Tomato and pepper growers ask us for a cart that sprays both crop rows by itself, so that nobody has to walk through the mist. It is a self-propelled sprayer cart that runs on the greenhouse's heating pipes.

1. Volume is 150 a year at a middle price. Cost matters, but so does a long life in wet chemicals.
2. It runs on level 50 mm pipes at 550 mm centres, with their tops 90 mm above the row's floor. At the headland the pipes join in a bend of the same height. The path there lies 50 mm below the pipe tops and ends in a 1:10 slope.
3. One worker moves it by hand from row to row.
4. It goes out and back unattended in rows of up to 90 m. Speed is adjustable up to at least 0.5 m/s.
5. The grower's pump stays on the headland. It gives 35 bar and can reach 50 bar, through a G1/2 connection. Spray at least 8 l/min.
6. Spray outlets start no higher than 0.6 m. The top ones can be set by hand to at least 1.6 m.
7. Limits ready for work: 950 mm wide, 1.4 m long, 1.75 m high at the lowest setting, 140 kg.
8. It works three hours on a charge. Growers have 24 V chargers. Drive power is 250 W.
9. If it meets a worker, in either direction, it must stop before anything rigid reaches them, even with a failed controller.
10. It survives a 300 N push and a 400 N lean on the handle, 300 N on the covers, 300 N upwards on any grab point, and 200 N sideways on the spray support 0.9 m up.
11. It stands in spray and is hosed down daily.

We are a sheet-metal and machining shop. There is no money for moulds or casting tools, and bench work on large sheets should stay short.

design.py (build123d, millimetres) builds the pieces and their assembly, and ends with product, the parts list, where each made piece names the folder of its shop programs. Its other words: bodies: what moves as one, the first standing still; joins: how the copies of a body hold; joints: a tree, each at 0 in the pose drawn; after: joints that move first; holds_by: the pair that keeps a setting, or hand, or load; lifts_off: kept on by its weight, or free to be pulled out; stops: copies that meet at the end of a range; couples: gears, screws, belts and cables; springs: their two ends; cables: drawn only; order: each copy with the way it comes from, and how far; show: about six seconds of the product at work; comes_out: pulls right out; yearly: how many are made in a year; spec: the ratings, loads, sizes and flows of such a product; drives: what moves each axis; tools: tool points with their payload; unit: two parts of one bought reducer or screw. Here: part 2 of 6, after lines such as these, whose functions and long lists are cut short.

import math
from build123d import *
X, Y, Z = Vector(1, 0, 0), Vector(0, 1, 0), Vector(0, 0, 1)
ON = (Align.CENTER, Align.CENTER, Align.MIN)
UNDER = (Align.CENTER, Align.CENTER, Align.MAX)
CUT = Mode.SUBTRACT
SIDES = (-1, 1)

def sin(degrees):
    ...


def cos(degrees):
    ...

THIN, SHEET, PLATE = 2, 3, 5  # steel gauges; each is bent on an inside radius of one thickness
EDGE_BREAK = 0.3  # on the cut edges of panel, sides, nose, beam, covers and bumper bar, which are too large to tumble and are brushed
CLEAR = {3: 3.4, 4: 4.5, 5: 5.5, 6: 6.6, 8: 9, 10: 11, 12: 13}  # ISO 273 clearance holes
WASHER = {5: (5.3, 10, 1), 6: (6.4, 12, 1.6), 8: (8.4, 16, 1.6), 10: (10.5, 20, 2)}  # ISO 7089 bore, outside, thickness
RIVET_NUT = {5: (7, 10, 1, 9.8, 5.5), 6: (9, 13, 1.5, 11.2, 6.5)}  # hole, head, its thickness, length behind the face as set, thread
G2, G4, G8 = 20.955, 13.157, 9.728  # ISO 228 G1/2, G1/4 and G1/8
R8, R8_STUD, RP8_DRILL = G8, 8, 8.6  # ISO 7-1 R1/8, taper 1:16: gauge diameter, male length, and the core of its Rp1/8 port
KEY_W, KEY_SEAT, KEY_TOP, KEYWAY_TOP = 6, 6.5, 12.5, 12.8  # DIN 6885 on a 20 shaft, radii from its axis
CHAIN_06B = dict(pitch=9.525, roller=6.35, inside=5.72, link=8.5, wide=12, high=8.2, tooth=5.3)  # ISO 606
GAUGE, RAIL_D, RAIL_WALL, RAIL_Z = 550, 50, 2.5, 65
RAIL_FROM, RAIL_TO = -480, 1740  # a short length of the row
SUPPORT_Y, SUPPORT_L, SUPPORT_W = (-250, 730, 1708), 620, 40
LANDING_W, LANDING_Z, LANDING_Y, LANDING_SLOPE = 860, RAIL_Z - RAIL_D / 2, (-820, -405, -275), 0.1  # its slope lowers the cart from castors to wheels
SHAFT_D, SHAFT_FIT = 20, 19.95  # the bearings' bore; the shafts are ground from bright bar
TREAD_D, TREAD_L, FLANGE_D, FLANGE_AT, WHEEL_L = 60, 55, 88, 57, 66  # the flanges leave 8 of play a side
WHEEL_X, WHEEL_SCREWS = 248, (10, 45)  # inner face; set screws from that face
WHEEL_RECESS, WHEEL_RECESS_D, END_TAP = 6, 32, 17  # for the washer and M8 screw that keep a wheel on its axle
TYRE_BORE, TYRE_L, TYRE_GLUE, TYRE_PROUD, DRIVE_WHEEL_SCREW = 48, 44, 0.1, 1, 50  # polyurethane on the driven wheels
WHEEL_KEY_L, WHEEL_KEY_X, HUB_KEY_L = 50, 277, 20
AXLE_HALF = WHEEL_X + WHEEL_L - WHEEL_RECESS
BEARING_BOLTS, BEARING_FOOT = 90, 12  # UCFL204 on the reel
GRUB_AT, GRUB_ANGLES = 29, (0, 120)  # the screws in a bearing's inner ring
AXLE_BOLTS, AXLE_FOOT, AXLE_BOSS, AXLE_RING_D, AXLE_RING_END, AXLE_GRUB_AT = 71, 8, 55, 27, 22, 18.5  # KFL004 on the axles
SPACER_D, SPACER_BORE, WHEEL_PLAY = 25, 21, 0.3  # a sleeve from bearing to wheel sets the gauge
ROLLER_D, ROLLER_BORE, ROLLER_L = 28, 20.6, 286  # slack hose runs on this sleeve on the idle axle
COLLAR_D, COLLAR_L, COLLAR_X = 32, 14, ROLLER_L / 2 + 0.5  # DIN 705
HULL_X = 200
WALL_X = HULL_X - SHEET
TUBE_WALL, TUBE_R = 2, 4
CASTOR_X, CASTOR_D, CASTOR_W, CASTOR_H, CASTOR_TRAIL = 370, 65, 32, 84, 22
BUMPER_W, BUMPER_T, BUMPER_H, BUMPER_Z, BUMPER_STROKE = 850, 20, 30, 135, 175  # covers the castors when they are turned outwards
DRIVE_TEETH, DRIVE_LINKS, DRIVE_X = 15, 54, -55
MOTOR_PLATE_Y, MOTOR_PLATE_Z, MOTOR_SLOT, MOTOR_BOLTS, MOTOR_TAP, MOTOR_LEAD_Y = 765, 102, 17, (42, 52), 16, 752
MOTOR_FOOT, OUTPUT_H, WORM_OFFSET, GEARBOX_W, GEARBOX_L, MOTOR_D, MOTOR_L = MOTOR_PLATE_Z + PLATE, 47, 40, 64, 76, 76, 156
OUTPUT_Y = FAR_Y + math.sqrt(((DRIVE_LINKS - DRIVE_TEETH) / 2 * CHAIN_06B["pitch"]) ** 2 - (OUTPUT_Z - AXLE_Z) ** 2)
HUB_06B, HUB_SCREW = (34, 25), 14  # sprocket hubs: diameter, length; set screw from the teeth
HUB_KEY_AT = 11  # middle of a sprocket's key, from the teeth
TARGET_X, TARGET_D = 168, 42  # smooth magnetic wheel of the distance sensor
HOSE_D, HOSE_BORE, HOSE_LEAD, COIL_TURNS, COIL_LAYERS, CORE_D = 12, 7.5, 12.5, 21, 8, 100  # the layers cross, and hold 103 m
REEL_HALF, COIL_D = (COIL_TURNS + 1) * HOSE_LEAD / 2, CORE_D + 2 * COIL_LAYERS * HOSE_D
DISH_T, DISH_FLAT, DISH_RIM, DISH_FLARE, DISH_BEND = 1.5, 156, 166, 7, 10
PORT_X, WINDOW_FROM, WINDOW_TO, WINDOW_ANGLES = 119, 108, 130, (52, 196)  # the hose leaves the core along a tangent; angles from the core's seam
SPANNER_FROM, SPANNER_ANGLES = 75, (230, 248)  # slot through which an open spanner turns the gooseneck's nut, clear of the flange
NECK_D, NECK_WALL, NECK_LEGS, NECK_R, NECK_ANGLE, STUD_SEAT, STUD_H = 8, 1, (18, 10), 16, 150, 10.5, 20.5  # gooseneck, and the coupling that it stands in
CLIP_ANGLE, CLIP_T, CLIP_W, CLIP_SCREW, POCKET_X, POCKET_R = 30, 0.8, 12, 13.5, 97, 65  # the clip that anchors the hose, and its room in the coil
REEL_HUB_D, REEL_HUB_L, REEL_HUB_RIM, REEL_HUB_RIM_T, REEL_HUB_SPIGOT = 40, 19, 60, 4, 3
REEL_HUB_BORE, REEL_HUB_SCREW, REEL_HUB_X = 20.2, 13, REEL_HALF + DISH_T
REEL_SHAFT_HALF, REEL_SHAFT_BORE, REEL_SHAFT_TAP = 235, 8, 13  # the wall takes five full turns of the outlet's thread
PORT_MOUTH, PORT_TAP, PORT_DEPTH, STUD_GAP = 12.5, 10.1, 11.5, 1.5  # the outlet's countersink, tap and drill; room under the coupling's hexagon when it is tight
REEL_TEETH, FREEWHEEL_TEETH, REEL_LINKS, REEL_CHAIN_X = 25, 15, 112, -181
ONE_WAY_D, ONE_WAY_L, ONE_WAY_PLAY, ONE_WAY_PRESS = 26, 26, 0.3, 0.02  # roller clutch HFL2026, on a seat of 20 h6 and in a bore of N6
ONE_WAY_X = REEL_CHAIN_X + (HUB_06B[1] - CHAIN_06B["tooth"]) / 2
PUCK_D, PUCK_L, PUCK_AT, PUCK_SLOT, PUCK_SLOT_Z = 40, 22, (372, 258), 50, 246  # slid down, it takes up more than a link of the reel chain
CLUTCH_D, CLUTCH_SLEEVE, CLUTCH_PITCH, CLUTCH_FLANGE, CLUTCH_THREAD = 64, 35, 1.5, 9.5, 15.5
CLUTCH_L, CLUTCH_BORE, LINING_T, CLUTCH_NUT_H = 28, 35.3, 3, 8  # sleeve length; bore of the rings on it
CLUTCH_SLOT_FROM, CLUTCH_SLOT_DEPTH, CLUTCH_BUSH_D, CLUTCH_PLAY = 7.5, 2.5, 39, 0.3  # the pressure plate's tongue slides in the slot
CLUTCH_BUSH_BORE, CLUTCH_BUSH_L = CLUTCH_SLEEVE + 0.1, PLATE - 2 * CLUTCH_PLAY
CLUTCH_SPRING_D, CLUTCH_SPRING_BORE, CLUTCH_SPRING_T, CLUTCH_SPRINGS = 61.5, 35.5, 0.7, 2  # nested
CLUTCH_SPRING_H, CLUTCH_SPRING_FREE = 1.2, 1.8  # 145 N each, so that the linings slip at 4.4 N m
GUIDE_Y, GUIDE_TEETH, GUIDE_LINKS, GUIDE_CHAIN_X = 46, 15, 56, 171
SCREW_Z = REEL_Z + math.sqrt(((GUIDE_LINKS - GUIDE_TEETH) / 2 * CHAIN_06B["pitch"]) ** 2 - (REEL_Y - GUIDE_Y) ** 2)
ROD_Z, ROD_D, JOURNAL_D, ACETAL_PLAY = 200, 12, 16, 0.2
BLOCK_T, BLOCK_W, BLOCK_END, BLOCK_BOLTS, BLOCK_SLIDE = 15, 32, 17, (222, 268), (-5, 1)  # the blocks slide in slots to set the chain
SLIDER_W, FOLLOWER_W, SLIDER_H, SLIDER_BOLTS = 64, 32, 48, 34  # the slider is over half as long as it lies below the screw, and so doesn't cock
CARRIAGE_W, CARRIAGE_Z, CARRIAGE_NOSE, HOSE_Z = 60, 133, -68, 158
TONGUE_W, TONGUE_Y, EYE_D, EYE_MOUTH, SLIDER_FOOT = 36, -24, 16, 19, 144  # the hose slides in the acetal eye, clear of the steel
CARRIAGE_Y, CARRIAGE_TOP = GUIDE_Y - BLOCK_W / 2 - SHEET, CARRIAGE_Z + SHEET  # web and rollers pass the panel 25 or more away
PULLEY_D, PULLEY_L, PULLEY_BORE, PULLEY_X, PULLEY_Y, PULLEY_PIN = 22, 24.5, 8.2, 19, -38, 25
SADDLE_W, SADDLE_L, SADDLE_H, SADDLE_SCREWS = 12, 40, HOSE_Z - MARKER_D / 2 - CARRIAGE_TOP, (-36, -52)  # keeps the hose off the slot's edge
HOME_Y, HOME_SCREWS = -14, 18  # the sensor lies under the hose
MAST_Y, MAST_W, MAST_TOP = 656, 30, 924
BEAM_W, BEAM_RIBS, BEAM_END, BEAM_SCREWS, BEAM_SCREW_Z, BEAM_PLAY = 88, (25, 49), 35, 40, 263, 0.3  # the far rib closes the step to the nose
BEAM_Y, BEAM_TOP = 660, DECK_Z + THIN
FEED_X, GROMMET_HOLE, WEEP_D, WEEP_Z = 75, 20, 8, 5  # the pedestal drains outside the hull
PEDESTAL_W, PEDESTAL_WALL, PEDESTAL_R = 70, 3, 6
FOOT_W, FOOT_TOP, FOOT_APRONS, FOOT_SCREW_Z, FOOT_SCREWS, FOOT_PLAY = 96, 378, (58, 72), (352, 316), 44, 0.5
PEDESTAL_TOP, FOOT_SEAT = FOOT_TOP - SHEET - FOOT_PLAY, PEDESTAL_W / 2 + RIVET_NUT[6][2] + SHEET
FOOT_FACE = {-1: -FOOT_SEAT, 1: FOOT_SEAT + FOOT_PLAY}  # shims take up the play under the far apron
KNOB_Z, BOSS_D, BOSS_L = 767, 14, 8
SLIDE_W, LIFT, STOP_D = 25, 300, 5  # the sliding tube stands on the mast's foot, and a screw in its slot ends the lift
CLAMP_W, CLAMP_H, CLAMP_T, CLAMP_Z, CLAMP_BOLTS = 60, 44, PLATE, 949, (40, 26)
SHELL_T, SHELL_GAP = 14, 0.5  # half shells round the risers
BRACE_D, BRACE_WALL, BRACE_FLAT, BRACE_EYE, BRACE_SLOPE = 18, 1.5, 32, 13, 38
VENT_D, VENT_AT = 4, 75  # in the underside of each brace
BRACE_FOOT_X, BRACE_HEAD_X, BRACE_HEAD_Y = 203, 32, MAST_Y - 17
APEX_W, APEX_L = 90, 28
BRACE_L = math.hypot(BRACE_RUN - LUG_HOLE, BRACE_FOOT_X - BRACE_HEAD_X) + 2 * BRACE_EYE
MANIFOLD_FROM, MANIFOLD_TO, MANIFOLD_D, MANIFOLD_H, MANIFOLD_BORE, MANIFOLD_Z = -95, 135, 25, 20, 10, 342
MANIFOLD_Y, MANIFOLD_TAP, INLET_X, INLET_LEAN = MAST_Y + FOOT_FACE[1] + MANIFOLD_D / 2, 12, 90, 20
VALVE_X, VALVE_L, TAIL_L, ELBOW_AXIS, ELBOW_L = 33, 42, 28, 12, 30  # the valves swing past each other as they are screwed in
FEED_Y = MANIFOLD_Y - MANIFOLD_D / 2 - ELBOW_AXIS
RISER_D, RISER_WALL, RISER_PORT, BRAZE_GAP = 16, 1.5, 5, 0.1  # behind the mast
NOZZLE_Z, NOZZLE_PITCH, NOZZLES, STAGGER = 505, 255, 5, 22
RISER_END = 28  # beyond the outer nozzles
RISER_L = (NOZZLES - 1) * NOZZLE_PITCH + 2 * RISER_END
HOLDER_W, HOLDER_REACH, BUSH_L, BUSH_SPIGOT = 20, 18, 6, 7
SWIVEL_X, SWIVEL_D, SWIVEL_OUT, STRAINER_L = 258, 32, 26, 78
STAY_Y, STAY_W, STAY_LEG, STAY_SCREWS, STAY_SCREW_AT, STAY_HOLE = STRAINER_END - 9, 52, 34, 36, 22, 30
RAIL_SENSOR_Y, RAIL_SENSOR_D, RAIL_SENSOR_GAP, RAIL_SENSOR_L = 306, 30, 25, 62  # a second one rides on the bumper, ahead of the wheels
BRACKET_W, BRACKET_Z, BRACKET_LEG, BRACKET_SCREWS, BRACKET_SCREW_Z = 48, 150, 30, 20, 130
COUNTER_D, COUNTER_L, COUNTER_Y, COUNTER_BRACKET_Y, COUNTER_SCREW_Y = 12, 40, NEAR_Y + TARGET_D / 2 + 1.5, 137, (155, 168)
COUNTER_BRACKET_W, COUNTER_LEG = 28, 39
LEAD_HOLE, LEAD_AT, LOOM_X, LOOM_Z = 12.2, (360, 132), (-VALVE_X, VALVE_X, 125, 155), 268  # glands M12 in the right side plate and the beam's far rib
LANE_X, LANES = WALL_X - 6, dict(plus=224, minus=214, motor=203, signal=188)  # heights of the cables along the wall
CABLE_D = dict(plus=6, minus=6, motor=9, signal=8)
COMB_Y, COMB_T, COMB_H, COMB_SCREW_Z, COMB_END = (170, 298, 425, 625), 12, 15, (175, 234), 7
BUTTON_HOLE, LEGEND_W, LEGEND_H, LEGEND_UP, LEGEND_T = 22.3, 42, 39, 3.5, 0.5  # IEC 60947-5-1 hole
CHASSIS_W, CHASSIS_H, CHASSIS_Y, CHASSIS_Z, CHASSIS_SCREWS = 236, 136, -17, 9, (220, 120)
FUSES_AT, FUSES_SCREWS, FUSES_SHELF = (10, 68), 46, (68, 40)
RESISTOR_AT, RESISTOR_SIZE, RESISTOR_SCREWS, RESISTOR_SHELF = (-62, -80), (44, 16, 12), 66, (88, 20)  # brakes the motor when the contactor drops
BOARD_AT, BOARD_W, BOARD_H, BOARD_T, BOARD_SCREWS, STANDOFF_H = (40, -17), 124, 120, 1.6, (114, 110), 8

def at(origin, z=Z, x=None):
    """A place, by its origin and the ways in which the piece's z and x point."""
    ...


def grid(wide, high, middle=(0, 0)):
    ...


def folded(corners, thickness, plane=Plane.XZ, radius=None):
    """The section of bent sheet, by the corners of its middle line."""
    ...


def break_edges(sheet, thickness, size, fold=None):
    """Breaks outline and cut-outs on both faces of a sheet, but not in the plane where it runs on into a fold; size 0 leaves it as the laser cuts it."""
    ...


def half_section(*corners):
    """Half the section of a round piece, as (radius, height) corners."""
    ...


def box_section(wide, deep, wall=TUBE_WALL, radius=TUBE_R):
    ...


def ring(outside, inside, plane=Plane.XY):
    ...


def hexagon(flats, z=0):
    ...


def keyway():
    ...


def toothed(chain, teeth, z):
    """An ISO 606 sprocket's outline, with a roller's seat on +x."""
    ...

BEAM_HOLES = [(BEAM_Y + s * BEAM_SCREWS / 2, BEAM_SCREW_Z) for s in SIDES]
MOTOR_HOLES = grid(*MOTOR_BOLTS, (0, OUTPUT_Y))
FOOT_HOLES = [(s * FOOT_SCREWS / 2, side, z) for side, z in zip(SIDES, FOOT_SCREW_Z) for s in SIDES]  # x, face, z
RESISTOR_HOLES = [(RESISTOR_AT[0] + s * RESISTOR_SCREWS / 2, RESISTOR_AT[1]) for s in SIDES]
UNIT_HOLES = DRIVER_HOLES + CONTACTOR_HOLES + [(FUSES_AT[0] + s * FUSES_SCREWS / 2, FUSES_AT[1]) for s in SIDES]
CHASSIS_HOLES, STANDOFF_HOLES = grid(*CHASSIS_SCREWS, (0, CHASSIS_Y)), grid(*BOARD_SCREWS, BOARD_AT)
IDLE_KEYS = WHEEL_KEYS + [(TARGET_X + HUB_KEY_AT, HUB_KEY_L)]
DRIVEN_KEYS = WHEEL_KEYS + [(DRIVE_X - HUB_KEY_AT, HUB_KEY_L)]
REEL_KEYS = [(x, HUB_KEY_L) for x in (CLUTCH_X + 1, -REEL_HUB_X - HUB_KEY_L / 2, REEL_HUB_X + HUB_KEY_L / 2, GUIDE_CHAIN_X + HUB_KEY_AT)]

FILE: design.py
# ---------------------------------------------------------------- running gear
def keyed_shaft(half, keys, bore=0):
    """A ground shaft along z with its keyseats on +x; a solid one is tapped at both ends."""
    with BuildPart() as shaft:
        Cylinder(SHAFT_FIT / 2, 2 * half)
        chamfer(shaft.edges().filter_by(GeomType.CIRCLE), 1)
        with BuildSketch(Plane((KEY_SEAT, 0, 0), x_dir=Z, z_dir=X)):
            for middle, length in keys:
                with Locations((middle, 0)):
                    SlotOverall(length, KEY_W)
        extrude(amount=KEY_W, mode=CUT)
        if bore:
            Hole(bore / 2)
        else:
            with Locations(*[at((0, 0, s * half), Z * s) for s in SIDES]):
                Hole(8 / 2, END_TAP)
    return shaft.part


def make_idle_axle():
    return keyed_shaft(AXLE_HALF, IDLE_KEYS)


def make_driven_axle():
    with BuildPart() as axle:
        add(keyed_shaft(AXLE_HALF, DRIVEN_KEYS))
        with Locations((0, 0, ONE_WAY_X)):
            Cylinder(SHAFT_D / 2, ONE_WAY_L)  # the freewheel's rollers run on the hard skin
    return axle.part


FLANGE_PROFILE = [(FLANGE_D / 2 - 1.5, FLANGE_AT), (FLANGE_D / 2, FLANGE_AT + 2), (FLANGE_D / 2, WHEEL_L - 2), (FLANGE_D / 2 - 2, WHEEL_L)]
RECESS_PROFILE = [(WHEEL_RECESS_D / 2 + 0.5, WHEEL_L), (WHEEL_RECESS_D / 2, WHEEL_L - 0.5), (WHEEL_RECESS_D / 2, WHEEL_L - WHEEL_RECESS)]
TREAD_PROFILE = [(TREAD_D / 2 - 1.5, 0), (TREAD_D / 2, 1.5), (TREAD_D / 2, TREAD_L)]
TYRE_SEAT, TYRE_SHOULDER = (TYRE_BORE - TYRE_GLUE) / 2, TREAD_D / 2 - TYRE_PROUD
SEAT_PROFILE = [(TYRE_SEAT - 1, 0), (TYRE_SEAT, 1), (TYRE_SEAT, TYRE_L), (TYRE_SHOULDER, TYRE_L), (TYRE_SHOULDER, TREAD_L)]


def flanged_wheel(profile, screws):
    bore, floor = SHAFT_D / 2, WHEEL_L - WHEEL_RECESS
    with BuildPart() as wheel:
        revolve(half_section((bore + 1, 0), *profile, *FLANGE_PROFILE, *RECESS_PROFILE, (bore, floor), (bore, 1)), Axis.Z)
        extrude(keyway(), amount=WHEEL_L, mode=CUT)
        with Locations(*[at((0, 0, z), X) for z in screws]):
            Cylinder(8 / 2, TREAD_D, align=ON, mode=CUT)
    return wheel.part


def make_rail_wheel():
    return flanged_wheel(TREAD_PROFILE, WHEEL_SCREWS)


def make_drive_wheel():
    return flanged_wheel(SEAT_PROFILE, [DRIVE_WHEEL_SCREW])


def make_tyre():
    with BuildPart() as tyre:
        extrude(ring(TREAD_D, TYRE_BORE), amount=TYRE_L)
    return tyre.part


SPACER_L = WHEEL_X - HULL_X - AXLE_RING_END - WHEEL_PLAY


def make_wheel_spacer():
    with BuildPart() as spacer:
        extrude(ring(SPACER_D, SPACER_BORE), amount=SPACER_L)
    return spacer.part


def make_chain_tensioner():
    """The chain's plates slide on it; turned a little, it shows them a fresh face."""
    with BuildPart() as puck:
        extrude(ring(PUCK_D, CLEAR[8]), amount=PUCK_L)
    return puck.part


def make_hose_roller():
    with BuildPart() as roller:
        extrude(ring(ROLLER_D, ROLLER_BORE), amount=ROLLER_L / 2, both=True)
    return roller.part


# ---------------------------------------------------------------- reel
def make_reel_flange():
    """Spun; the hose lies against z = 0 and the rim flares away from it."""
    middle = DISH_T / 2
    with BuildPart() as flange:
        revolve(folded([(REEL_HUB_D / 2 + 0.1, middle), (DISH_FLAT, middle), (DISH_RIM, middle + DISH_FLARE)], DISH_T, radius=DISH_BEND), Axis.Z)
    return flange.part


CORE_OPENINGS = [(WINDOW_FROM, WINDOW_ANGLES), (SPANNER_FROM, SPANNER_ANGLES)]


def make_reel_core():
    """Rolled, with its welded seam on +x; the gooseneck and the hose rise through a long window near one flange, and a slot lets the spanner in."""
    outer, inner = CORE_D / 2, CORE_D / 2 - THIN
    with BuildPart() as core:
        extrude(ring(2 * outer, 2 * inner), amount=REEL_HALF, both=True)
        for near, (start, end) in CORE_OPENINGS:
            opening = half_section((inner - 1, near), (outer + 1, near), (outer + 1, WINDOW_TO), (inner - 1, WINDOW_TO))
            revolve(opening.rotate(Axis.Z, start), Axis.Z, end - start, mode=CUT)
        with Locations(at((0, 0, PORT_X - CLIP_SCREW), (cos(CLIP_ANGLE), sin(CLIP_ANGLE), 0))):
            Cylinder(CLEAR[5] / 2, CORE_D, align=ON, mode=CUT)
    return core.part


NECK_WAY = Vector(sin(NECK_ANGLE), 0, cos(NECK_ANGLE))
NECK_END = Vector(NECK_R * (1 - cos(NECK_ANGLE)), 0, NECK_LEGS[0] + NECK_R * sin(NECK_ANGLE)) + NECK_WAY * NECK_LEGS[1]


def make_gooseneck():
    """Turns the flow from the shaft's radius into the core's tangent, so that the hose needs no tight bend."""
    with BuildPart() as neck:
        with BuildLine(Plane.XZ) as path:
            leg = Line((0, 0), (0, NECK_LEGS[0]))
            bend = JernArc(leg @ 1, leg % 1, NECK_R, -NECK_ANGLE)
            Line(bend @ 1, (NECK_END.X, NECK_END.Z))
        sweep(ring(NECK_D, NECK_D - 2 * NECK_WALL), path.line)
    return neck.part


def make_reel_hub():
    bore, boss, rim = REEL_HUB_BORE / 2, REEL_HUB_D / 2, REEL_HUB_RIM / 2
    with BuildPart() as hub:
        revolve(half_section((bore, -REEL_HUB_SPIGOT), (boss, -REEL_HUB_SPIGOT), (boss, 0), (rim, 0), (rim, REEL_HUB_RIM_T), (boss, REEL_HUB_RIM_T),
                             (boss, REEL_HUB_L), (bore, REEL_HUB_L)), Axis.Z)
        ends = hub.edges().filter_by(GeomType.CIRCLE).group_by(Axis.Z)
        chamfer(ends[0] + ends[-1], 0.5)
        extrude(keyway(), amount=REEL_HUB_L, both=True, mode=CUT)
        with Locations(at((0, 0, REEL_HUB_SCREW), X)):
            Cylinder(6 / 2, REEL_HUB_D, align=ON, mode=CUT)
    return hub.part


def make_reel_shaft():
    """G1/4 at both ends; the outlet on -x is ISO 7-1 Rp1/8, countersunk so that a taper stud binds on a whole turn and seals in the thread."""
    with BuildPart() as shaft:
        add(keyed_shaft(REEL_SHAFT_HALF, REEL_KEYS, REEL_SHAFT_BORE))
        with Locations(*[at((0, 0, s * REEL_SHAFT_HALF), Z * s) for s in SIDES]):
            Hole(G4 / 2, REEL_SHAFT_TAP)
        with Locations(at((-SHAFT_D / 2, 0, PORT_X), -X)):
            CounterSinkHole(R8 / 2, PORT_MOUTH / 2, PORT_TAP, 90)
            Hole(RP8_DRILL / 2, PORT_DEPTH)
    return shaft.part


def make_clutch_hub():
    """The friction face is z = 0; the sleeve carries linings, sprocket, plate and spring, and ends in the nut's thread."""
    bore, sleeve, rim = SHAFT_D / 2, CLUTCH_SLEEVE / 2, CLUTCH_D / 2
    with BuildPart() as hub:
        revolve(half_section((bore, -CLUTCH_FLANGE), (rim, -CLUTCH_FLANGE), (rim, 0), (sleeve, 0), (sleeve, CLUTCH_L), (bore, CLUTCH_L)), Axis.Z)
        ends = hub.edges().filter_by(GeomType.CIRCLE).group_by(Axis.Z)
        chamfer(ends[0] + ends[-1], 1)
        extrude(keyway(), amount=CLUTCH_L, both=True, mode=CUT)
        with Locations(at((0, 0, -CLUTCH_FLANGE / 2), X)):
            Cylinder(5 / 2, CLUTCH_D, align=ON, mode=CUT)
        with BuildSketch(Plane((CLUTCH_SLOT_DEPTH - sleeve, 0, CLUTCH_SLOT_FROM + CLUTCH_L / 2), x_dir=Z, z_dir=-X)):
            SlotOverall(CLUTCH_L, KEY_W)
        extrude(amount=KEY_W, mode=CUT)
    return hub.part


def make_clutch_lining():
    with BuildPart() as lining:
        extrude(ring(CLUTCH_D, CLUTCH_BORE), amount=LINING_T)
    return lining.part


def make_pressure_plate():
    with BuildPart() as plate:
        with BuildSketch():
            add(ring(CLUTCH_D, CLUTCH_BORE))
            with Locations((CLUTCH_SLOT_DEPTH - CLUTCH_SLEEVE / 2 - CLUTCH_PLAY, 0)):  # tongue
                RectangleRounded(KEY_W, KEY_W - 2 * CLUTCH_PLAY, 0.5, align=(Align.MAX, Align.CENTER))
        extrude(amount=PLATE)
    return plate.part


def make_clutch_bush():
    """The sprocket slips on it; it is shorter than the sprocket is thick, and so carries none of the spring's force."""
    with BuildPart() as bush:
        extrude(ring(CLUTCH_BUSH_D, CLUTCH_BUSH_BORE), amount=CLUTCH_BUSH_L)
    return bush.part


def make_reel_sprocket():
    with BuildPart() as sprocket:
        extrude(toothed(CHAIN_06B, REEL_TEETH, 0), amount=PLATE / 2, both=True)
        Hole((CLUTCH_BUSH_D + CLUTCH_PLAY) / 2)
    return sprocket.part


def make_swivel_stay():
    """Origin on the side plate, x outwards; its grommet keeps swivel and strainer from turning with the reel, and lets them float."""
    reach = SWIVEL_X - HULL_X
    with BuildPart() as stay:
        extrude(folded([(THIN / 2, -STAY_LEG), (THIN / 2, THIN / 2), (reach + STAY_HOLE - 6, THIN / 2)], THIN, Plane.XY), amount=STAY_W / 2, both=True)
        fillet(stay.edges().filter_by(Axis.Y).group_by(Axis.X)[-1], 20)
        with Locations(at((reach, 0, 0), Y)):
            Hole(STAY_HOLE / 2)
        with Locations(*[at((0, -STAY_SCREW_AT, s * STAY_SCREWS / 2), X) for s in SIDES]):
            Hole(CLEAR[5] / 2)
    return stay.part


# ---------------------------------------------------------------- hose guide
def make_guide_block():
    """Plain bearing of the screw and seat of the rod; x is the height above the rod."""
    with BuildPart() as block:
        with Locations((-BLOCK_END, 0, 0)):
            Box(SCREW_Z - ROD_Z + 2 * BLOCK_END, BLOCK_W, BLOCK_T, align=(Align.MIN, Align.CENTER, Align.MAX))
        Hole(ROD_D / 2)
        with Locations((SCREW_Z - ROD_Z, 0)):
            Hole(JOURNAL_D / 2)
        with Locations(*[(z - ROD_Z, 0) for z in BLOCK_BOLTS]):
            Hole(CLEAR[6] / 2)
    return block.part


def make_guide_rod():
    with BuildPart() as rod:
        Cylinder(ROD_D / 2, 2 * WALL_X - 1)
        chamfer(rod.edges().filter_by(GeomType.CIRCLE), 1)
    return rod.part


def make_guide_slider():
    """x is the height above the rod; the hose runs through the eye in its foot."""
    with BuildPart() as slider:
        with Locations((SLIDER_H / 2, 0, 0)):
            Box(ROD_Z + SLIDER_H / 2 - SLIDER_FOOT, BLOCK_W, SLIDER_W, align=(Align.MAX, Align.CENTER, Align.CENTER))
        Hole((ROD_D + ACETAL_PLAY) / 2)
        with Locations(*[at((HOSE_Z - ROD_Z, s * BLOCK_W / 2, 0), Y * s) for s in SIDES]):
            CounterSinkHole(EYE_D / 2, EYE_MOUTH / 2, counter_sink_angle=90)
        with Locations(*[at((s * SLIDER_BOLTS / 2, 0, 0), Y) for s in SIDES]):
            Hole(CLEAR[5] / 2)
    return slider.part


def make_guide_carriage():
    """The web hangs on follower and slider; its tongue reaches through the panel's slit, and widens to carry the rollers."""
    web, floor, top = CARRIAGE_Y + SHEET / 2, CARRIAGE_Z + SHEET / 2, SCREW_Z + SLIDER_H / 2
    with BuildPart() as carriage:
        extrude(folded([(web, top), (web, floor), (TONGUE_Y, floor)], SHEET, Plane.YZ), amount=TONGUE_W / 2, both=True)
        with BuildSketch(Plane.XZ.offset(-web)):  # the web tapers to the follower's width, and so stays clear of the sprocket's hub
            Polygon((TONGUE_W / 2, ROD_Z + SLIDER_H / 2), (TONGUE_W / 2, top), (FOLLOWER_W / 2, top), (FOLLOWER_W / 2, top - SLIDER_H), align=None)
            mirror(about=Plane.YZ)
        extrude(amount=SHEET, both=True, mode=CUT)
        fillet(carriage.edges().filter_by(Axis.Y).group_by(Axis.Z)[-1], 4)
        with BuildSketch(Plane.XY.offset(CARRIAGE_Z)):
            with Locations((0, CARRIAGE_NOSE)):
                RectangleRounded(CARRIAGE_W, TONGUE_Y - CARRIAGE_NOSE, 8, align=(Align.CENTER, Align.MIN))
        extrude(amount=SHEET)
        with BuildSketch(Plane.XZ.offset(-web)):
            with Locations((0, HOSE_Z)):
                Circle((EYE_MOUTH + 1) / 2)
            with Locations(*[(0, z + s * SLIDER_BOLTS / 2) for z in (ROD_Z, SCREW_Z) for s in SIDES]):
                Circle(CLEAR[5] / 2)
        extrude(amount=SHEET, both=True, mode=CUT)
        with Locations(*[(s * PULLEY_X, PULLEY_Y, floor) for s in SIDES]):
            Hole(6.2 / 2)
        with Locations(*[(0, y, floor) for y in SADDLE_SCREWS]):
            Hole(CLEAR[5] / 2)
        with Locations(*[(s * HOME_SCREWS / 2, HOME_Y, floor) for s in SIDES]):
            Hole(3 / 2)
    return carriage.part


SADDLE_TAP = 10.5


def make_hose_saddle():
    """In (y, height); the hose slides over it between the rollers, and down its round nose."""
    with BuildPart() as saddle:
        with BuildSketch() as outline:
            with Locations((CARRIAGE_NOSE, 0)):
                Rectangle(SADDLE_L, SADDLE_H, align=Align.MIN)
            fillet(outline.vertices().group_by(Axis.X)[0].sort_by(Axis.Y)[-1], 12)
            fillet(outline.vertices().group_by(Axis.X)[-1].sort_by(Axis.Y)[-1], 4)
        extrude(amount=SADDLE_W / 2, both=True)
        with Locations(*[at((y, 0, 0), -Y) for y in SADDLE_SCREWS]):
            Hole(5 / 2, SADDLE_TAP)
    return saddle.part


def make_guide_roller():
    with BuildPart() as roller:
        Cylinder(PULLEY_D / 2, PULLEY_L, align=ON)
        chamfer(roller.edges().filter_by(GeomType.CIRCLE), 1)
        Hole(PULLEY_BORE / 2)
    return roller.part


# ---------------------------------------------------------------- mast
def make_beam(edge_break=EDGE_BREAK):
    """A folded pan between the side plates; z = 0 is its top."""
    long, short, middle = WALL_X - BEAM_PLAY - SHEET / 2, (BEAM_W - SHEET) / 2, -SHEET / 2
    with BuildPart() as beam:
        extrude(folded([(-short, -BEAM_RIBS[0]), (-short, middle), (short, middle), (short, -BEAM_RIBS[1])], SHEET, Plane.YZ), amount=long - 1.5 * SHEET, both=True)
        break_edges(beam, SHEET, edge_break)
        extrude(folded([(-long, -BEAM_END), (-long, middle), (long, middle), (long, -BEAM_END)], SHEET), amount=short - 1.5 * SHEET, both=True)
        with Locations((FEED_X, FEED_Y - BEAM_Y)):
            Hole(GROMMET_HOLE / 2)
        with Locations(*[at((x, BEAM_W / 2, LOOM_Z - BEAM_TOP), Y) for x in LOOM_X]):
            Hole(LEAD_HOLE / 2, 2 * SHEET)
        with Locations(*[at((0, y - BEAM_Y, z - BEAM_TOP), X) for y, z in BEAM_HOLES]):
            Hole(CLEAR[6] / 2)
    return beam.part


def make_pedestal():
    with BuildPart() as pedestal:
        extrude(box_section(PEDESTAL_W, PEDESTAL_W, PEDESTAL_WALL, PEDESTAL_R), amount=PEDESTAL_TOP - BEAM_TOP)
        with Locations(*[at((x, side * PEDESTAL_W / 2, z - BEAM_TOP), Y * side) for x, side, z in FOOT_HOLES]):
            Hole(RIVET_NUT[6][0] / 2, 2 * PEDESTAL_WALL)
        with Locations(at((0, 0, WEEP_Z), X)):
            Hole(WEEP_D / 2)
    return pedestal.part


def make_mast_foot():
    """A saddle over the pedestal; z = 0 is its top."""
    near, far, middle = FOOT_FACE[-1] + SHEET / 2, FOOT_FACE[1] - SHEET / 2, -SHEET / 2
    with BuildPart() as foot:
        extrude(folded([(near, -FOOT_APRONS[0]), (near, middle), (far, middle), (far, -FOOT_APRONS[1])], SHEET, Plane.YZ), amount=FOOT_W / 2, both=True)
        Hole(10 / 2)  # drains the mast
        with Locations(*[at((x, FOOT_FACE[side], z - FOOT_TOP), Y * side) for x, side, z in FOOT_HOLES]):
            Hole(CLEAR[6] / 2, 2 * SHEET)
    return foot.part

def make_mast():
    """Tube with its inner seam scarfed off, so that the sliding tube runs in it."""
    with BuildPart() as mast:
        extrude(box_section(MAST_W, MAST_W), amount=MAST_TOP - FOOT_TOP)
        with Locations(at((0, 0, KNOB_Z - FOOT_TOP), X)):
            Hole(CLEAR[STOP_D] / 2)
    return mast.part


def make_mast_boss():
    with BuildPart() as boss:
        Cylinder(BOSS_D / 2, BOSS_L, align=ON)
        chamfer(boss.edges().sort_by(Axis.Z)[-1], 1)
        Hole(STOP_D / 2)
    return boss.part


def make_apex_plate():
    """It lies in the slope of the braces, with the mast in its notch; the origin is between the two bolts."""
    notch = (MAST_Y - MAST_W / 2 - BRACE_HEAD_Y - SHEET / 2 * sin(BRACE_SLOPE)) / cos(BRACE_SLOPE)
    with BuildPart() as plate:
        with BuildSketch():
            RectangleRounded(APEX_W, APEX_L, 10)
            with Locations((0, notch)):
                Rectangle(MAST_W + 0.4, APEX_L, align=(Align.CENTER, Align.MIN), mode=CUT)
            with GridLocations(2 * BRACE_HEAD_X, 0, 2, 1):
                Circle(CLEAR[8] / 2, mode=CUT)
        extrude(amount=SHEET / 2, both=True)
    return plate.part


def make_brace():
    """A tube along z with both ends pressed flat."""
    flat_w, taper, bore = math.pi * (BRACE_D - BRACE_WALL) / 2 + BRACE_WALL, 1.2 * BRACE_D, BRACE_D - 2 * BRACE_WALL
    stations = (BRACE_FLAT, BRACE_FLAT + taper, BRACE_L - BRACE_FLAT - taper, BRACE_L - BRACE_FLAT)
    with BuildPart() as brace:
        for z in (0, BRACE_FLAT, *stations[1:], BRACE_L):
            with BuildSketch(Plane.XY.offset(z)):
                if z in stations[1:3]:
                    RectangleRounded(BRACE_D, BRACE_D, BRACE_D / 2 - 0.05)
                else:
                    RectangleRounded(2 * BRACE_WALL, flat_w, 0.2)
        loft(ruled=True)
        for z in stations:
            with BuildSketch(Plane.XY.offset(z)):
                if z in stations[1:3]:
                    RectangleRounded(bore, bore, bore / 2 - 0.05)
                else:
                    RectangleRounded(0.2, flat_w - 2 * BRACE_WALL, 0.05)
        loft(ruled=True, mode=CUT)
        with Locations(*[at((0, 0, z), X) for z in (BRACE_EYE, BRACE_L - BRACE_EYE)]):
            Hole(CLEAR[8] / 2)
        with Locations(*[at((0, 0, z), -X) for z in (VENT_AT, BRACE_L - VENT_AT)]):
            Cylinder(VENT_D / 2, BRACE_D, align=ON, mode=CUT)
    return brace.part


SLIDE_L, STOP_SLOT_L = CLAMP_Z + CLAMP_H / 2 - FOOT_TOP, LIFT + 2 * STOP_D
STOP_SLOT_AT = KNOB_Z - FOOT_TOP - LIFT - STOP_D / 2 + STOP_SLOT_L / 2  # the stop screw meets its lower end at the highest setting


def make_sliding_tube():
    with BuildPart() as tube:
        extrude(box_section(SLIDE_W, SLIDE_W), amount=SLIDE_L)
        with BuildSketch(Plane((SLIDE_W / 2, 0, STOP_SLOT_AT), x_dir=Z, z_dir=X)):
            SlotOverall(STOP_SLOT_L, CLEAR[STOP_D])
        extrude(amount=-2 * TUBE_WALL, mode=CUT)
    return tube.part


def make_clamp_plate():
    with BuildPart() as plate:
        with BuildSketch():
            RectangleRounded(CLAMP_W, CLAMP_H, 3)
            with Locations(*grid(*CLAMP_BOLTS)):
                Circle(CLEAR[6] / 2, mode=CUT)
        extrude(amount=CLAMP_T)
    return plate.part


def make_clamp_shell():
    """Half a pipe clamp; the riser's axis is y."""
    with BuildPart() as shell:
        with Locations((0, 0, -SHELL_GAP / 2)):
            Box(CLAMP_W, CLAMP_H, SHELL_T, align=UNDER)
        with Locations(at((0, 0, 0), Y)):
            Hole(RISER_D / 2)
        with Locations(*grid(*CLAMP_BOLTS)):
            Hole(CLEAR[6] / 2)
    return shell.part


# ---------------------------------------------------------------- liquid side
MANIFOLD_PORTS = [(INLET_X, -1), (-VALVE_X, 1), (VALVE_X, 1)]  # x, face


def make_manifold():
    with BuildPart() as manifold:
        with Locations((MANIFOLD_FROM, 0, 0)):
            Box(MANIFOLD_TO - MANIFOLD_FROM, MANIFOLD_D, MANIFOLD_H, align=(Align.MIN, Align.CENTER, Align.CENTER))
        with Locations(at((0, 0, 0), X)):
            Hole(MANIFOLD_BORE / 2)
        with Locations(at((MANIFOLD_FROM, 0, 0), -X), at((MANIFOLD_TO, 0, 0), X)):
            Hole(G4 / 2, MANIFOLD_TAP)
        with Locations(*[at((x, face * MANIFOLD_D / 2, 0), Y * face) for x, face in MANIFOLD_PORTS]):
            Hole(G4 / 2, MANIFOLD_D / 2)
    return manifold.part


NOZZLE_STATIONS = [RISER_END + k * NOZZLE_PITCH for k in range(NOZZLES)]


def make_riser():
    with BuildPart() as riser:
        extrude(ring(RISER_D, RISER_D - 2 * RISER_WALL), amount=RISER_L)
        with Locations(*[at((0, 0, z), X) for z in NOZZLE_STATIONS]):
            Cylinder(RISER_PORT / 2, RISER_D, align=ON, mode=CUT)
    return riser.part


def make_nozzle_holder():
    """A block that is slid over the riser and silver-brazed."""
    with BuildPart() as holder:
        with Locations((-HOLDER_W / 2, 0, 0)):
            Box(HOLDER_W / 2 + HOLDER_REACH, HOLDER_W, HOLDER_W, align=(Align.MIN, Align.CENTER, Align.CENTER))
        Hole((RISER_D + BRAZE_GAP) / 2)
        with Locations(at((0, 0, 0), X)):
            Cylinder(G8 / 2, HOLDER_REACH, align=ON, mode=CUT)
    return holder.part


def make_riser_bush():
    bore, spigot, rim = G8 / 2, (RISER_D - 2 * RISER_WALL - BRAZE_GAP) / 2, RISER_D / 2
    with BuildPart() as bush:
        revolve(half_section((bore, -BUSH_SPIGOT), (spigot - 0.4, -BUSH_SPIGOT), (spigot, 0.4 - BUSH_SPIGOT), (spigot, 0), (rim, 0), (rim, BUSH_L), (bore, BUSH_L)), Axis.Z)
    return bush.part


# ---------------------------------------------------------------- mounts for sensors, cables and boards
def make_rail_sensor_bracket():
    """Origin on the side plate or the bumper, at the height of the arm's top, x outwards."""
    reach = GAUGE / 2 - HULL_X
    with BuildPart() as bracket:
        extrude(folded([(SHEET / 2, -BRACKET_LEG), (SHEET / 2, -SHEET / 2), (reach + BRACKET_W / 2, -SHEET / 2)], SHEET), amount=BRACKET_W / 2, both=True)
        fillet(bracket.edges().filter_by(Axis.Z).group_by(Axis.X)[-1], 12)
        with Locations((reach, 0, 0)):
            Hole((RAIL_SENSOR_D + 0.5) / 2)
        with Locations(*[at((0, s * BRACKET_SCREWS / 2, BRACKET_SCREW_Z - BRACKET_Z), X) for s in SIDES]):
            Hole(CLEAR[5] / 2)
    return bracket.part


def make_counter_bracket():
    """Origin on the inside of the right side plate."""
    reach = TARGET_X - WALL_X
    with BuildPart() as bracket:
        extrude(folded([(-SHEET / 2, COUNTER_LEG), (-SHEET / 2, SHEET / 2), (reach - COUNTER_D, SHEET / 2)], SHEET, Plane.XY), amount=COUNTER_BRACKET_W / 2, both=True)
        fillet(bracket.edges().filter_by(Axis.Y).group_by(Axis.X)[0], 8)
        with Locations(at((reach, 0, 0), Y)):
            Hole((COUNTER_D + 0.5) / 2)
        with Locations(*[at((0, y - COUNTER_BRACKET_Y, 0), X) for y in COUNTER_SCREW_Y]):
            Hole(CLEAR[5] / 2)
    return bracket.part


def make_cable_comb():
    """x is the height above the floor; the notches open towards the side plate at y = 0."""
    with BuildPart() as comb:
        with BuildSketch() as outline:
            with Locations((COMB_SCREW_Z[0] - COMB_END, 0)):
                Rectangle(COMB_SCREW_Z[1] - COMB_SCREW_Z[0] + 2 * COMB_END, COMB_H, align=(Align.MIN, Align.MIN))
            for name, z in LANES.items():
                with Locations((z, 0)):
                    if name == "signal":  # takes the trunk, or five sensor and valve leads
                        RectangleRounded(13, 23, 2, mode=CUT)
                    else:
                        SlotCenterToCenter(2 * (WALL_X - LANE_X), CABLE_D[name] + 0.6, rotation=90, mode=CUT)
        extrude(amount=COMB_T / 2, both=True)
        with Locations(*[at((z, 0, 0), Y) for z in COMB_SCREW_Z]):
            Hole(CLEAR[5] / 2)
    return comb.part


def make_legend_plate():
    with BuildPart() as plate:
        with BuildSketch():
            with Locations((0, LEGEND_UP)):
                RectangleRounded(LEGEND_W, LEGEND_H, 4)
            Circle(BUTTON_HOLE / 2, mode=CUT)
        extrude(amount=LEGEND_T)
    return plate.part


STANDOFF_D, CLINCH_STUD_D, CLINCH_STUD_L = {3: 4.2, 4: 7.1}, 4, 12  # self-clinching


def make_mounting_plate():
    with BuildPart() as plate:
        with BuildSketch():
            with Locations((0, CHASSIS_Y)):
                RectangleRounded(CHASSIS_W, CHASSIS_H, 6)
            with Locations((FUSES_AT[0], FUSES_AT[1] - 6)):
                RectangleRounded(*FUSES_SHELF, 6)
            with Locations(RESISTOR_AT):
                RectangleRounded(*RESISTOR_SHELF, 6)
            with Locations(*CHASSIS_HOLES):
                Circle(CLEAR[4] / 2, mode=CUT)
            with Locations(*STANDOFF_HOLES):
                Circle(STANDOFF_D[3] / 2, mode=CUT)
            with Locations(*UNIT_HOLES):
                Circle(STANDOFF_D[4] / 2, mode=CUT)
            with Locations(*RESISTOR_HOLES):
                Circle(CLINCH_STUD_D / 2, mode=CUT)
        extrude(amount=THIN)
    return plate.part


def make_control_board():
    with BuildPart() as board:
        with BuildSketch():
            Rectangle(BOARD_W, BOARD_H)
            with Locations(*grid(*BOARD_SCREWS)):
                Circle(3.2 / 2, mode=CUT)
        extrude(amount=BOARD_T)
    return board.part


# ---------------------------------------------------------------- bought: fasteners
HEX = {4: (7, 2.8, 3.2, 5), 5: (8, 3.5, 4.7, 6.2), 6: (10, 4, 5.2, 7), 8: (13, 5.3, 6.8, 9.2), 10: (16, 6.4, 8.4, 11.4), 12: (18, 7.5, 10.8, 14.4)}  # flats, head, nut, lock nut
BUTTON_HEAD = {5: (9.5, 2.75, 3), 6: (10.5, 3.3, 4), 8: (14, 4.4, 5)}  # ISO 7380: diameter, height, key
CAP_KEY, PAN_HEAD = {3: 2.5, 5: 4, 6: 5}, {3: (5.6, 2.4), 4: (8, 3.1)}  # ISO 4762, ISO 7045
CAP_HEAD = {3: 5.5, 5: 8.5, 6: 10}


def hex_bolt(d, length):
    flats, head = HEX[d][:2]
    with BuildPart() as bolt:
        extrude(hexagon(flats), amount=head)
        Cylinder(d / 2, length, align=UNDER)
        chamfer(bolt.edges().sort_by(Axis.Z)[0], 0.6)
    return bolt.part


def button_screw(d, length):
    across, head, key = BUTTON_HEAD[d]
    with BuildPart() as screw:
        revolve(half_section((0, -length), (d / 2 - 0.6, -length), (d / 2, 0.6 - length), (d / 2, 0), (across / 2, 0), (across / 2, 0.15 * head),
                             (0.42 * across, 0.6 * head), (0.25 * across, head), (0, head)), Axis.Z)
        extrude(hexagon(key, head), amount=-0.6 * head, mode=CUT)
    return screw.part


def cap_screw(d, length):
    with BuildPart() as screw:
        Cylinder(CAP_HEAD[d] / 2, d, align=ON)
        Cylinder(d / 2, length, align=UNDER)
        chamfer(screw.edges().sort_by(Axis.Z)[0], d / 10)
        extrude(hexagon(CAP_KEY[d], d), amount=-0.55 * d, mode=CUT)
    return screw.part


def pan_screw(d, length):
    across, head = PAN_HEAD[d]
    with BuildPart() as screw:
        Cylinder(across / 2, head, align=ON)
        fillet(screw.edges().sort_by(Axis.Z)[-1], head / 2)
        Cylinder(d / 2, length, align=UNDER)
        with Locations((0, 0, head)):
            Box(d, d / 5, head, mode=CUT)
            Box(d / 5, d, head, mode=CUT)
    return screw.part


def set_screw(d, length):
    with BuildPart() as screw:
        Cylinder(d / 2, length, align=UNDER)
        chamfer(screw.edges().sort_by(Axis.Z)[0], 0.6)
        extrude(hexagon(d / 2), amount=-0.4 * length, mode=CUT)
    return screw.part


def lock_nut(d):
    flats, _, body, height = HEX[d]
    with BuildPart() as nut:
        extrude(hexagon(flats), amount=body)
        with Locations((0, 0, body)):
            Cone(0.47 * flats, 0.4 * flats, height - body, align=ON)
        Hole(d / 2)
    return nut.part


def make_clinch_stud():
    """Its head lies flush in the back of the sheet, at z = 0."""
    with BuildPart() as pin:
        Cylinder(CLINCH_STUD_D / 2, CLINCH_STUD_L, align=ON)
        chamfer(pin.edges().sort_by(Axis.Z)[-1], 0.5)
    return pin.part


def thin_nut(d, flats, height):
    with BuildPart() as nut:
        extrude(hexagon(flats), amount=height)
        Hole(d / 2)
    return nut.part


def sleeve(outside, inside, length):
    with BuildPart() as part:
        extrude(ring(outside, inside), amount=length)
    return part.part


def washer(d):
    bore, outside, thickness = WASHER[d]
    return sleeve(outside, bore, thickness)


def parallel_key(length):
    with BuildPart() as key:
        with BuildSketch():
            SlotOverall(length, KEY_W)
        extrude(amount=KEY_W)
    return key.part


def turned(*corners):
    """A bought round part, by its half section."""
    with BuildPart() as part:
        revolve(half_section(*corners), Axis.Z)
    return part.part


def grommet(hole, bore, wall, flange, lip):
    """For a wall from z = 0 down."""
    with BuildPart() as part:
        with Locations((0, 0, lip / 2), (0, 0, -wall - lip / 2)):
            Cylinder(flange / 2, lip)
        fillet(part.edges(), 0.4 * lip)
        Cylinder(hole / 2, wall, align=UNDER)
        Hole(bore / 2)
        fillet(part.edges().filter_by(GeomType.CIRCLE).filter_by(lambda edge: abs(edge.radius - bore / 2) < 0.01), 0.2 * lip)
    return part.part


def rivet_nut(d):
    """As set, with its collar behind the sheet."""
    hole, head, thick, behind, thread = RIVET_NUT[d]
    neck, collar, back = 0.4 * hole, 0.675 * hole, -SHEET - 1
    return turned((neck, thick), (head / 2, thick), (head / 2, 0), (hole / 2, 0), (hole / 2, -SHEET), (collar, -SHEET), (collar, back), (hole / 2, back),
                  (hole / 2, -behind), (d / 2, -behind), (d / 2, thread - behind), (neck, thread - behind))


def tube_plug(wide, deep):
    with BuildPart() as plug:
        with BuildSketch():
            RectangleRounded(wide, deep, TUBE_R)
        extrude(amount=2)
        extrude(box_section(wide - 2 * TUBE_WALL, deep - 2 * TUBE_WALL, 1.5, TUBE_R - TUBE_WALL), amount=-12)
    return plug.part


def make_shoulder_screw():
    with BuildPart() as screw:
        Cylinder(7.98 / 2, PULLEY_PIN, align=ON)
        Cylinder(6 / 2, 11, align=UNDER)
        with Locations((0, 0, PULLEY_PIN)):
            Cylinder(13 / 2, 5.5, align=ON)
        extrude(hexagon(4, PULLEY_PIN + 5.5), amount=-3, mode=CUT)
    return screw.part


STAR_KNOB_D = 25  # diameter over the lobes
STAR_KNOB_H = 16  # height
STAR_KNOB_HUB = 12  # hub diameter
STAR_KNOB_HUB_H = 8  # hub's face to the lobes' underside
STAR_KNOB_THREAD = 5  # thread diameter
STAR_KNOB_PITCH = 0.8  # thread pitch
STAR_KNOB_INSERT = 6  # diameter of the steel moulded in
STAR_KNOB_STUD = 16  # stud length below the hub (0: threaded bush)
STAR_KNOB_BORE = 9  # thread depth of the bush (in a knob with a stud: depth of its anchor)


def make_star_knob_knob():
    with BuildPart() as knob:
        with BuildSketch(Plane.XY.offset(STAR_KNOB_HUB_H)) as star:
            Circle(STAR_KNOB_D / 2)
            with PolarLocations(STAR_KNOB_D * 0.56, 7):
                Circle(STAR_KNOB_D * 0.15, mode=Mode.SUBTRACT)
            fillet(star.vertices(), STAR_KNOB_D * 0.06)
        extrude(amount=STAR_KNOB_H - STAR_KNOB_HUB_H)
        with Locations((0, 0, STAR_KNOB_H - STAR_KNOB_D * 0.9)):
            Sphere(STAR_KNOB_D * 0.9, mode=Mode.INTERSECT)  # domed top
        fillet(knob.faces().sort_by(Axis.Z)[-1].edges(), STAR_KNOB_D * 0.03)
        Cylinder(STAR_KNOB_HUB / 2, STAR_KNOB_HUB_H, align=(Align.CENTER, Align.CENTER, Align.MIN))
        Cylinder(STAR_KNOB_INSERT / 2, STAR_KNOB_BORE + 1, align=(Align.CENTER, Align.CENTER, Align.MIN), mode=Mode.SUBTRACT)
    return knob.part


def make_star_knob_insert():
    with BuildPart() as insert:
        Cylinder(STAR_KNOB_INSERT / 2, STAR_KNOB_BORE + 1, align=(Align.CENTER, Align.CENTER, Align.MIN))
        if STAR_KNOB_STUD:
            Cylinder(STAR_KNOB_THREAD / 2, STAR_KNOB_STUD, align=(Align.CENTER, Align.CENTER, Align.MAX))
            chamfer(insert.edges().sort_by(Axis.Z)[0], STAR_KNOB_PITCH * 0.6)
        else:
            Cylinder(STAR_KNOB_THREAD / 2, STAR_KNOB_BORE, align=(Align.CENTER, Align.CENTER, Align.MIN), mode=Mode.SUBTRACT)
    return insert.part


# ---------------------------------------------------------------- bought: track
def make_rail():
    return sleeve(RAIL_D, RAIL_D - 2 * RAIL_WALL, RAIL_TO - RAIL_FROM)


def make_rail_support():
    with BuildPart() as support:
        Box(SUPPORT_L, SUPPORT_W, 6, align=ON)
        with GridLocations(GAUGE, 0, 2, 1):
            Box(30, SUPPORT_W, RAIL_Z - 15, align=ON)
        with Locations(*[at((s * GAUGE / 2, 0, RAIL_Z), Y) for s in SIDES]):
            Hole(RAIL_D / 2)
    return support.part


def make_return_bend():
    with BuildPart() as bend:
        with BuildSketch(Plane.XZ):
            with Locations((-GAUGE / 2, 0)):
                Circle(RAIL_D / 2)
                Circle(RAIL_D / 2 - RAIL_WALL, mode=CUT)
        revolve(axis=Axis.Z, revolution_arc=180)
    return bend.part


def make_landing():
    """The edge of the headland, level with the pipes' underside: on it the castors hold the treads 10 above the rails."""
    (start, brow, end), top = LANDING_Y, LANDING_Z - SHEET / 2
    with BuildPart() as landing:
        extrude(folded([(start, 0), (start, top), (brow, top), (end, top - (end - brow) * LANDING_SLOPE), (end, 0)], SHEET, Plane.YZ), amount=LANDING_W / 2, both=True)
    return landing.part


def make_end_post():
    with BuildPart() as post:
        Box(60, 24, BUMPER_Z + BUMPER_H, align=(Align.CENTER, Align.MIN, Align.MIN))
    return post.part


# ---------------------------------------------------------------- bought: running gear
def make_bearing_housing():
    """UCFL204 with its outer ring and seals."""
    with BuildPart() as housing:
        with BuildSketch():
            with BuildLine():
                Polyline((8, 28.9), (48.5, 11), (48.5, -11), (8, -28.9), (-8, -28.9), (-48.5, -11), (-48.5, 11), (-8, 28.9), close=True)
            make_face()
            Circle(30)
            with GridLocations(BEARING_BOLTS, 0, 2, 1):
                Circle(11.5)
                Circle(6, mode=CUT)
        extrude(amount=BEARING_FOOT)
        Cone(29, 27.5, 25.5, align=ON)
        with Locations(at((0, 0, 19), (cos(60), sin(60), 0))):  # grease nipple
            Cylinder(3.5, 33, align=ON)
            Cylinder(2.2, 37, align=ON)
        Hole(28.3 / 2)
        Cylinder(23.5, 13, mode=CUT)
        with Locations((0, 0, 25.5)):
            Cylinder(21, 5, mode=CUT)
    return housing.part


def make_bearing_ring():
    with BuildPart() as inner:
        extrude(ring(28.2, SHAFT_D, Plane.XY.offset(2.3)), amount=31)
        with Locations(*[at((0, 0, GRUB_AT), (cos(a), sin(a), 0)) for a in GRUB_ANGLES]):
            Cylinder(6 / 2, SHAFT_D, align=ON, mode=CUT)
    return inner.part


def make_axle_housing():
    """KFL004 with its outer ring and seals."""
    boss, ear = AXLE_BOSS / 2, 9.5
    lean = math.degrees(math.asin((boss - ear) / (AXLE_BOLTS / 2)))
    quarter = [(boss * sin(lean), boss * cos(lean)), (AXLE_BOLTS / 2 + ear * sin(lean), ear * cos(lean))]
    half = quarter + [(x, -y) for x, y in reversed(quarter)]
    with BuildPart() as housing:
        with BuildSketch():
            with BuildLine():
                Polyline(*half, *[(-x, -y) for x, y in half], close=True)
            make_face()
            Circle(boss)
            with GridLocations(AXLE_BOLTS, 0, 2, 1):
                Circle(ear)
                Circle(5, mode=CUT)
        extrude(amount=AXLE_FOOT)
        Cone(boss - 1, boss - 2.5, 15, align=ON)
        Hole((AXLE_RING_D + 0.1) / 2)
        with Locations((0, 0, 0), (0, 0, 15)):
            Cylinder(19, 3, mode=CUT)
    return housing.part


def make_axle_ring():
    with BuildPart() as inner:
        extrude(ring(AXLE_RING_D, SHAFT_D, Plane.XY.offset(2)), amount=AXLE_RING_END - 2)
        with Locations(*[at((0, 0, AXLE_GRUB_AT), (cos(a), sin(a), 0)) for a in GRUB_ANGLES]):
            Cylinder(5 / 2, SHAFT_D, align=ON, mode=CUT)
    return inner.part


def hub_sprocket(chain, teeth, hub):
    with BuildPart() as sprocket:
        extrude(toothed(chain, teeth, 0), amount=chain["tooth"] / 2, both=True)
        Cylinder(hub[0] / 2, hub[1] - chain["tooth"] / 2, align=ON)
        Hole(SHAFT_D / 2)
        extrude(keyway(), amount=hub[1], both=True, mode=CUT)
        with Locations(at((0, 0, HUB_SCREW), X)):
            Cylinder(6 / 2, hub[0], align=ON, mode=CUT)
    return sprocket.part


def make_freewheel():
    """A sprocket that is bored for the roller clutch."""
    tooth = CHAIN_06B["tooth"]
    with BuildPart() as freewheel:
        extrude(toothed(CHAIN_06B, FREEWHEEL_TEETH, 0), amount=tooth / 2, both=True)
        Cylinder(HUB_06B[0] / 2, HUB_06B[1] - tooth / 2, align=ON)
        Hole((ONE_WAY_D - ONE_WAY_PRESS) / 2)
    return freewheel.part


def make_roller_clutch():
    """It locks on the axle on the way back, and overruns on the way out; its rollers are left undrawn."""
    with BuildPart() as clutch:
        extrude(ring(ONE_WAY_D, SHAFT_D + 0.04), amount=ONE_WAY_L / 2, both=True)
    return clutch.part


def make_counter_wheel():
    with BuildPart() as wheel:
        extrude(ring(TARGET_D, SHAFT_D, Plane.XY.offset(-3)), amount=HUB_06B[1])
        chamfer(wheel.edges().filter_by(GeomType.CIRCLE), 0.5)
        extrude(keyway(), amount=HUB_06B[1], both=True, mode=CUT)
        with Locations(at((0, 0, HUB_SCREW), X)):
            Cylinder(6 / 2, TARGET_D, align=ON, mode=CUT)
    return wheel.part


def roller_chain(drive):
    chain, pins = drive.chain, drive.pins
    links = [Location((a + b) / 2, math.degrees(math.atan2((b - a).Y, (b - a).X))) for a, b in zip(pins, pins[1:] + pins[:1])]
    with BuildPart() as loop:
        with BuildSketch():
            with Locations(*pins):
                Circle(chain["roller"] / 2)
        extrude(amount=chain["wide"] / 2, both=True)
        for first, inner, outer in ((0, chain["inside"] / 2, chain["link"] / 2), (1, chain["link"] / 2 + 0.2, chain["wide"] / 2 - 0.4)):
            with BuildSketch(Plane.XY.offset(inner), Plane.XY.offset(-outer)):
                with Locations(*links[first::2]):
                    SlotCenterToCenter(chain["pitch"], chain["high"])
            extrude(amount=outer - inner)
    return loop.part


def make_gearmotor():
    """Worm reducer and brushed motor; z is the output axis, x points up and the motor lies along y."""
    motor = at((WORM_OFFSET, -GEARBOX_L / 2, 0), -Y)
    with BuildPart() as case:
        with Locations((-OUTPUT_H, 0, 0)):
            Box(OUTPUT_H + WORM_OFFSET + 26, GEARBOX_L, GEARBOX_W, align=(Align.MIN, Align.CENTER, Align.CENTER))
        fillet(case.edges().filter_by(Axis.Y).group_by(Axis.X)[-1], 20)
        Cylinder(30, GEARBOX_W + 8)  # bearing covers with lip seals
        with Locations(motor):
            Cylinder(MOTOR_D / 2 - 1, MOTOR_L, align=ON)
            Cylinder(MOTOR_D / 2, 14, align=ON)
        with Locations(motor * Pos(0, 0, MOTOR_L)):
            Cylinder(MOTOR_D / 2, 28, align=UNDER)  # brush end
        with Locations(at((WORM_OFFSET, MOTOR_LEAD_Y - OUTPUT_Y, 0), -Z)):
            Cylinder(8, MOTOR_D / 2 + 10, align=ON)  # cable outlet
        Cylinder(SHAFT_D / 2 + 0.05, GEARBOX_W, align=ON, mode=CUT)
        with Locations(*[at((-OUTPUT_H, y - OUTPUT_Y, x), -X) for x, y in MOTOR_HOLES]):
            Hole(8 / 2, MOTOR_TAP)
    return case.part


def make_gearmotor_shaft():
    with BuildPart() as shaft:
        Cylinder(SHAFT_FIT / 2, HUB_06B[1] - DRIVE_X - 2, align=ON)
        chamfer(shaft.edges().sort_by(Axis.Z)[-1], 1)
        with BuildSketch(Plane((KEY_SEAT, 0, HUB_KEY_AT - DRIVE_X), x_dir=Z, z_dir=X)):
            SlotOverall(HUB_KEY_L, KEY_W)
        extrude(amount=KEY_W, mode=CUT)
    return shaft.part


def make_collar():
    with BuildPart() as collar:
        extrude(ring(COLLAR_D, SHAFT_D), amount=COLLAR_L)
        with Locations(at((0, 0, COLLAR_L / 2), X)):
            Cylinder(6 / 2, COLLAR_D, align=ON, mode=CUT)
    return collar.part


def make_castor_head():
    return turned((0, 26), (5, 26), (6, 25), (6, 0), (20, 0), (23, -3), (23, -6), (6, -6), (6, -13.4), (8.5, -13.4), (8.5, -15.4), (0, -15.4))


CASTOR_AXLE = (CASTOR_TRAIL, 0, CASTOR_D / 2 - CASTOR_H)


def make_castor_fork():
    hub, leg = CASTOR_W + 4, 2.5
    with BuildPart() as fork:
        revolve(half_section((6.1, -6.2), (24, -6.2), (25, -9), (24, -13.2), (6.1, -13.2)), Axis.Z)
        for s in SIDES:
            with BuildSketch(Plane.XZ.offset(s * (hub + leg) / 2)):
                with BuildLine():
                    Polyline((-14, -12), (14, -12), (CASTOR_TRAIL + 10, CASTOR_AXLE[2] + 3), (CASTOR_TRAIL - 8, CASTOR_AXLE[2] - 6), close=True)
                make_face()
                with Locations((CASTOR_TRAIL, CASTOR_AXLE[2])):
                    Circle(10.5)
            extrude(amount=leg / 2, both=True)
        with Locations(at(CASTOR_AXLE, Y)):
            Cylinder(6.5, hub + 2 * leg + 6)  # heads of the axle rivet
            Cylinder(6.5, hub, mode=CUT)
            Cylinder(4, hub)
    return fork.part


def make_castor_wheel():
    with BuildPart() as wheel:
        Cylinder(CASTOR_D / 2, CASTOR_W)
        fillet(wheel.edges().filter_by(GeomType.CIRCLE), 6)
        Cylinder(0.35 * CASTOR_D, CASTOR_W, mode=CUT)
        Cylinder(0.35 * CASTOR_D, 0.7 * CASTOR_W)
        Cylinder(9, CASTOR_W + 3.6)
        Hole(4.1)
    return wheel.part


def make_reversing_screw():
    """Its crossed right and left hand grooves are left undrawn."""
    with BuildPart() as screw:
        Cylinder(SHAFT_FIT / 2, 2 * (WALL_X - BLOCK_T) - 1)
        Cylinder((JOURNAL_D - ACETAL_PLAY) / 2, 2 * WALL_X - 3)
        with BuildSketch(Plane((KEY_SEAT, 0, GUIDE_CHAIN_X - HUB_KEY_AT), x_dir=Z, z_dir=X)):
            SlotOverall(HUB_KEY_L, KEY_W)
        extrude(amount=KEY_W, mode=CUT)
    return screw.part


def make_follower():
    with BuildPart() as follower:
        Box(SLIDER_H, BLOCK_W, FOLLOWER_W)
        with Locations(at((0, BLOCK_W / 2, 0), Y)):
            Cylinder(9, 5, align=ON)  # cap of the pawl
        Hole(SHAFT_D / 2 + 0.05)
        with Locations(*[at((s * SLIDER_BOLTS / 2, -BLOCK_W / 2, 0), -Y) for s in SIDES]):
            Hole(5 / 2, 12)
    return follower.part


def make_disc_spring():
    outer, inner = CLUTCH_SPRING_D / 2, CLUTCH_SPRING_BORE / 2
    return turned((outer, 0), (outer, CLUTCH_SPRING_T), (inner, CLUTCH_SPRING_H), (inner, CLUTCH_SPRING_H - CLUTCH_SPRING_T))


def make_clutch_nut():
    with BuildPart() as nut:
        with BuildSketch():
            Circle(26)
            Circle(CLUTCH_SLEEVE / 2, mode=CUT)
            with PolarLocations(26, 4):
                Rectangle(4, 5, mode=CUT)
        extrude(amount=CLUTCH_NUT_H)
    return nut.part


# ---------------------------------------------------------------- bought: liquid side
def make_hose_coil():
    """The layers are drawn as one body, each with its bores run together, and with room round the gooseneck and the clip."""
    crown, core, wall = COIL_D / 2, CORE_D / 2, (HOSE_D - HOSE_BORE) / 2
    layer = (crown - 4 - core) / COIL_LAYERS
    with BuildPart() as coil:
        with BuildSketch(Plane.XZ):
            with BuildLine():
                Polyline((crown - 4, REEL_HALF), (POCKET_R, REEL_HALF), (POCKET_R, POCKET_X), (core, POCKET_X), (core, -REEL_HALF), (crown - 4, -REEL_HALF))
                for z in (k * HOSE_LEAD - REEL_HALF for k in range(COIL_TURNS + 1)):
                    ThreePointArc((crown - 4, z), (crown, z + HOSE_LEAD / 2), (crown - 4, z + HOSE_LEAD))
            make_face()
            for inside in (core + k * layer for k in range(COIL_LAYERS)):
                with Locations((inside + layer / 2, wall - REEL_HALF)):
                    Rectangle(HOSE_BORE, REEL_HALF + (POCKET_X if inside < POCKET_R else REEL_HALF) - 2 * wall, align=(Align.CENTER, Align.MIN), mode=CUT)
        revolve(axis=Axis.Z)
    return coil.part


def make_hose_clip():
    """A P-clip; the hose runs along y, and the screw stands at +x."""
    middle = HOSE_D / 2 + CLIP_T
    with BuildPart() as clip:
        with BuildSketch(Plane.XZ):
            with Locations((0, middle)):
                Circle(middle)
            Rectangle(CLIP_SCREW + CLIP_W / 2, 2 * CLIP_T, align=Align.MIN)
            with Locations((0, middle)):
                Circle(HOSE_D / 2, mode=CUT)
        extrude(amount=CLIP_W / 2, both=True)
        fillet(clip.edges().filter_by(Axis.Z).group_by(Axis.X)[-1], 0.4 * CLIP_W)
        with Locations((CLIP_SCREW, 0)):
            Hole(CLEAR[5] / 2)
    return clip.part
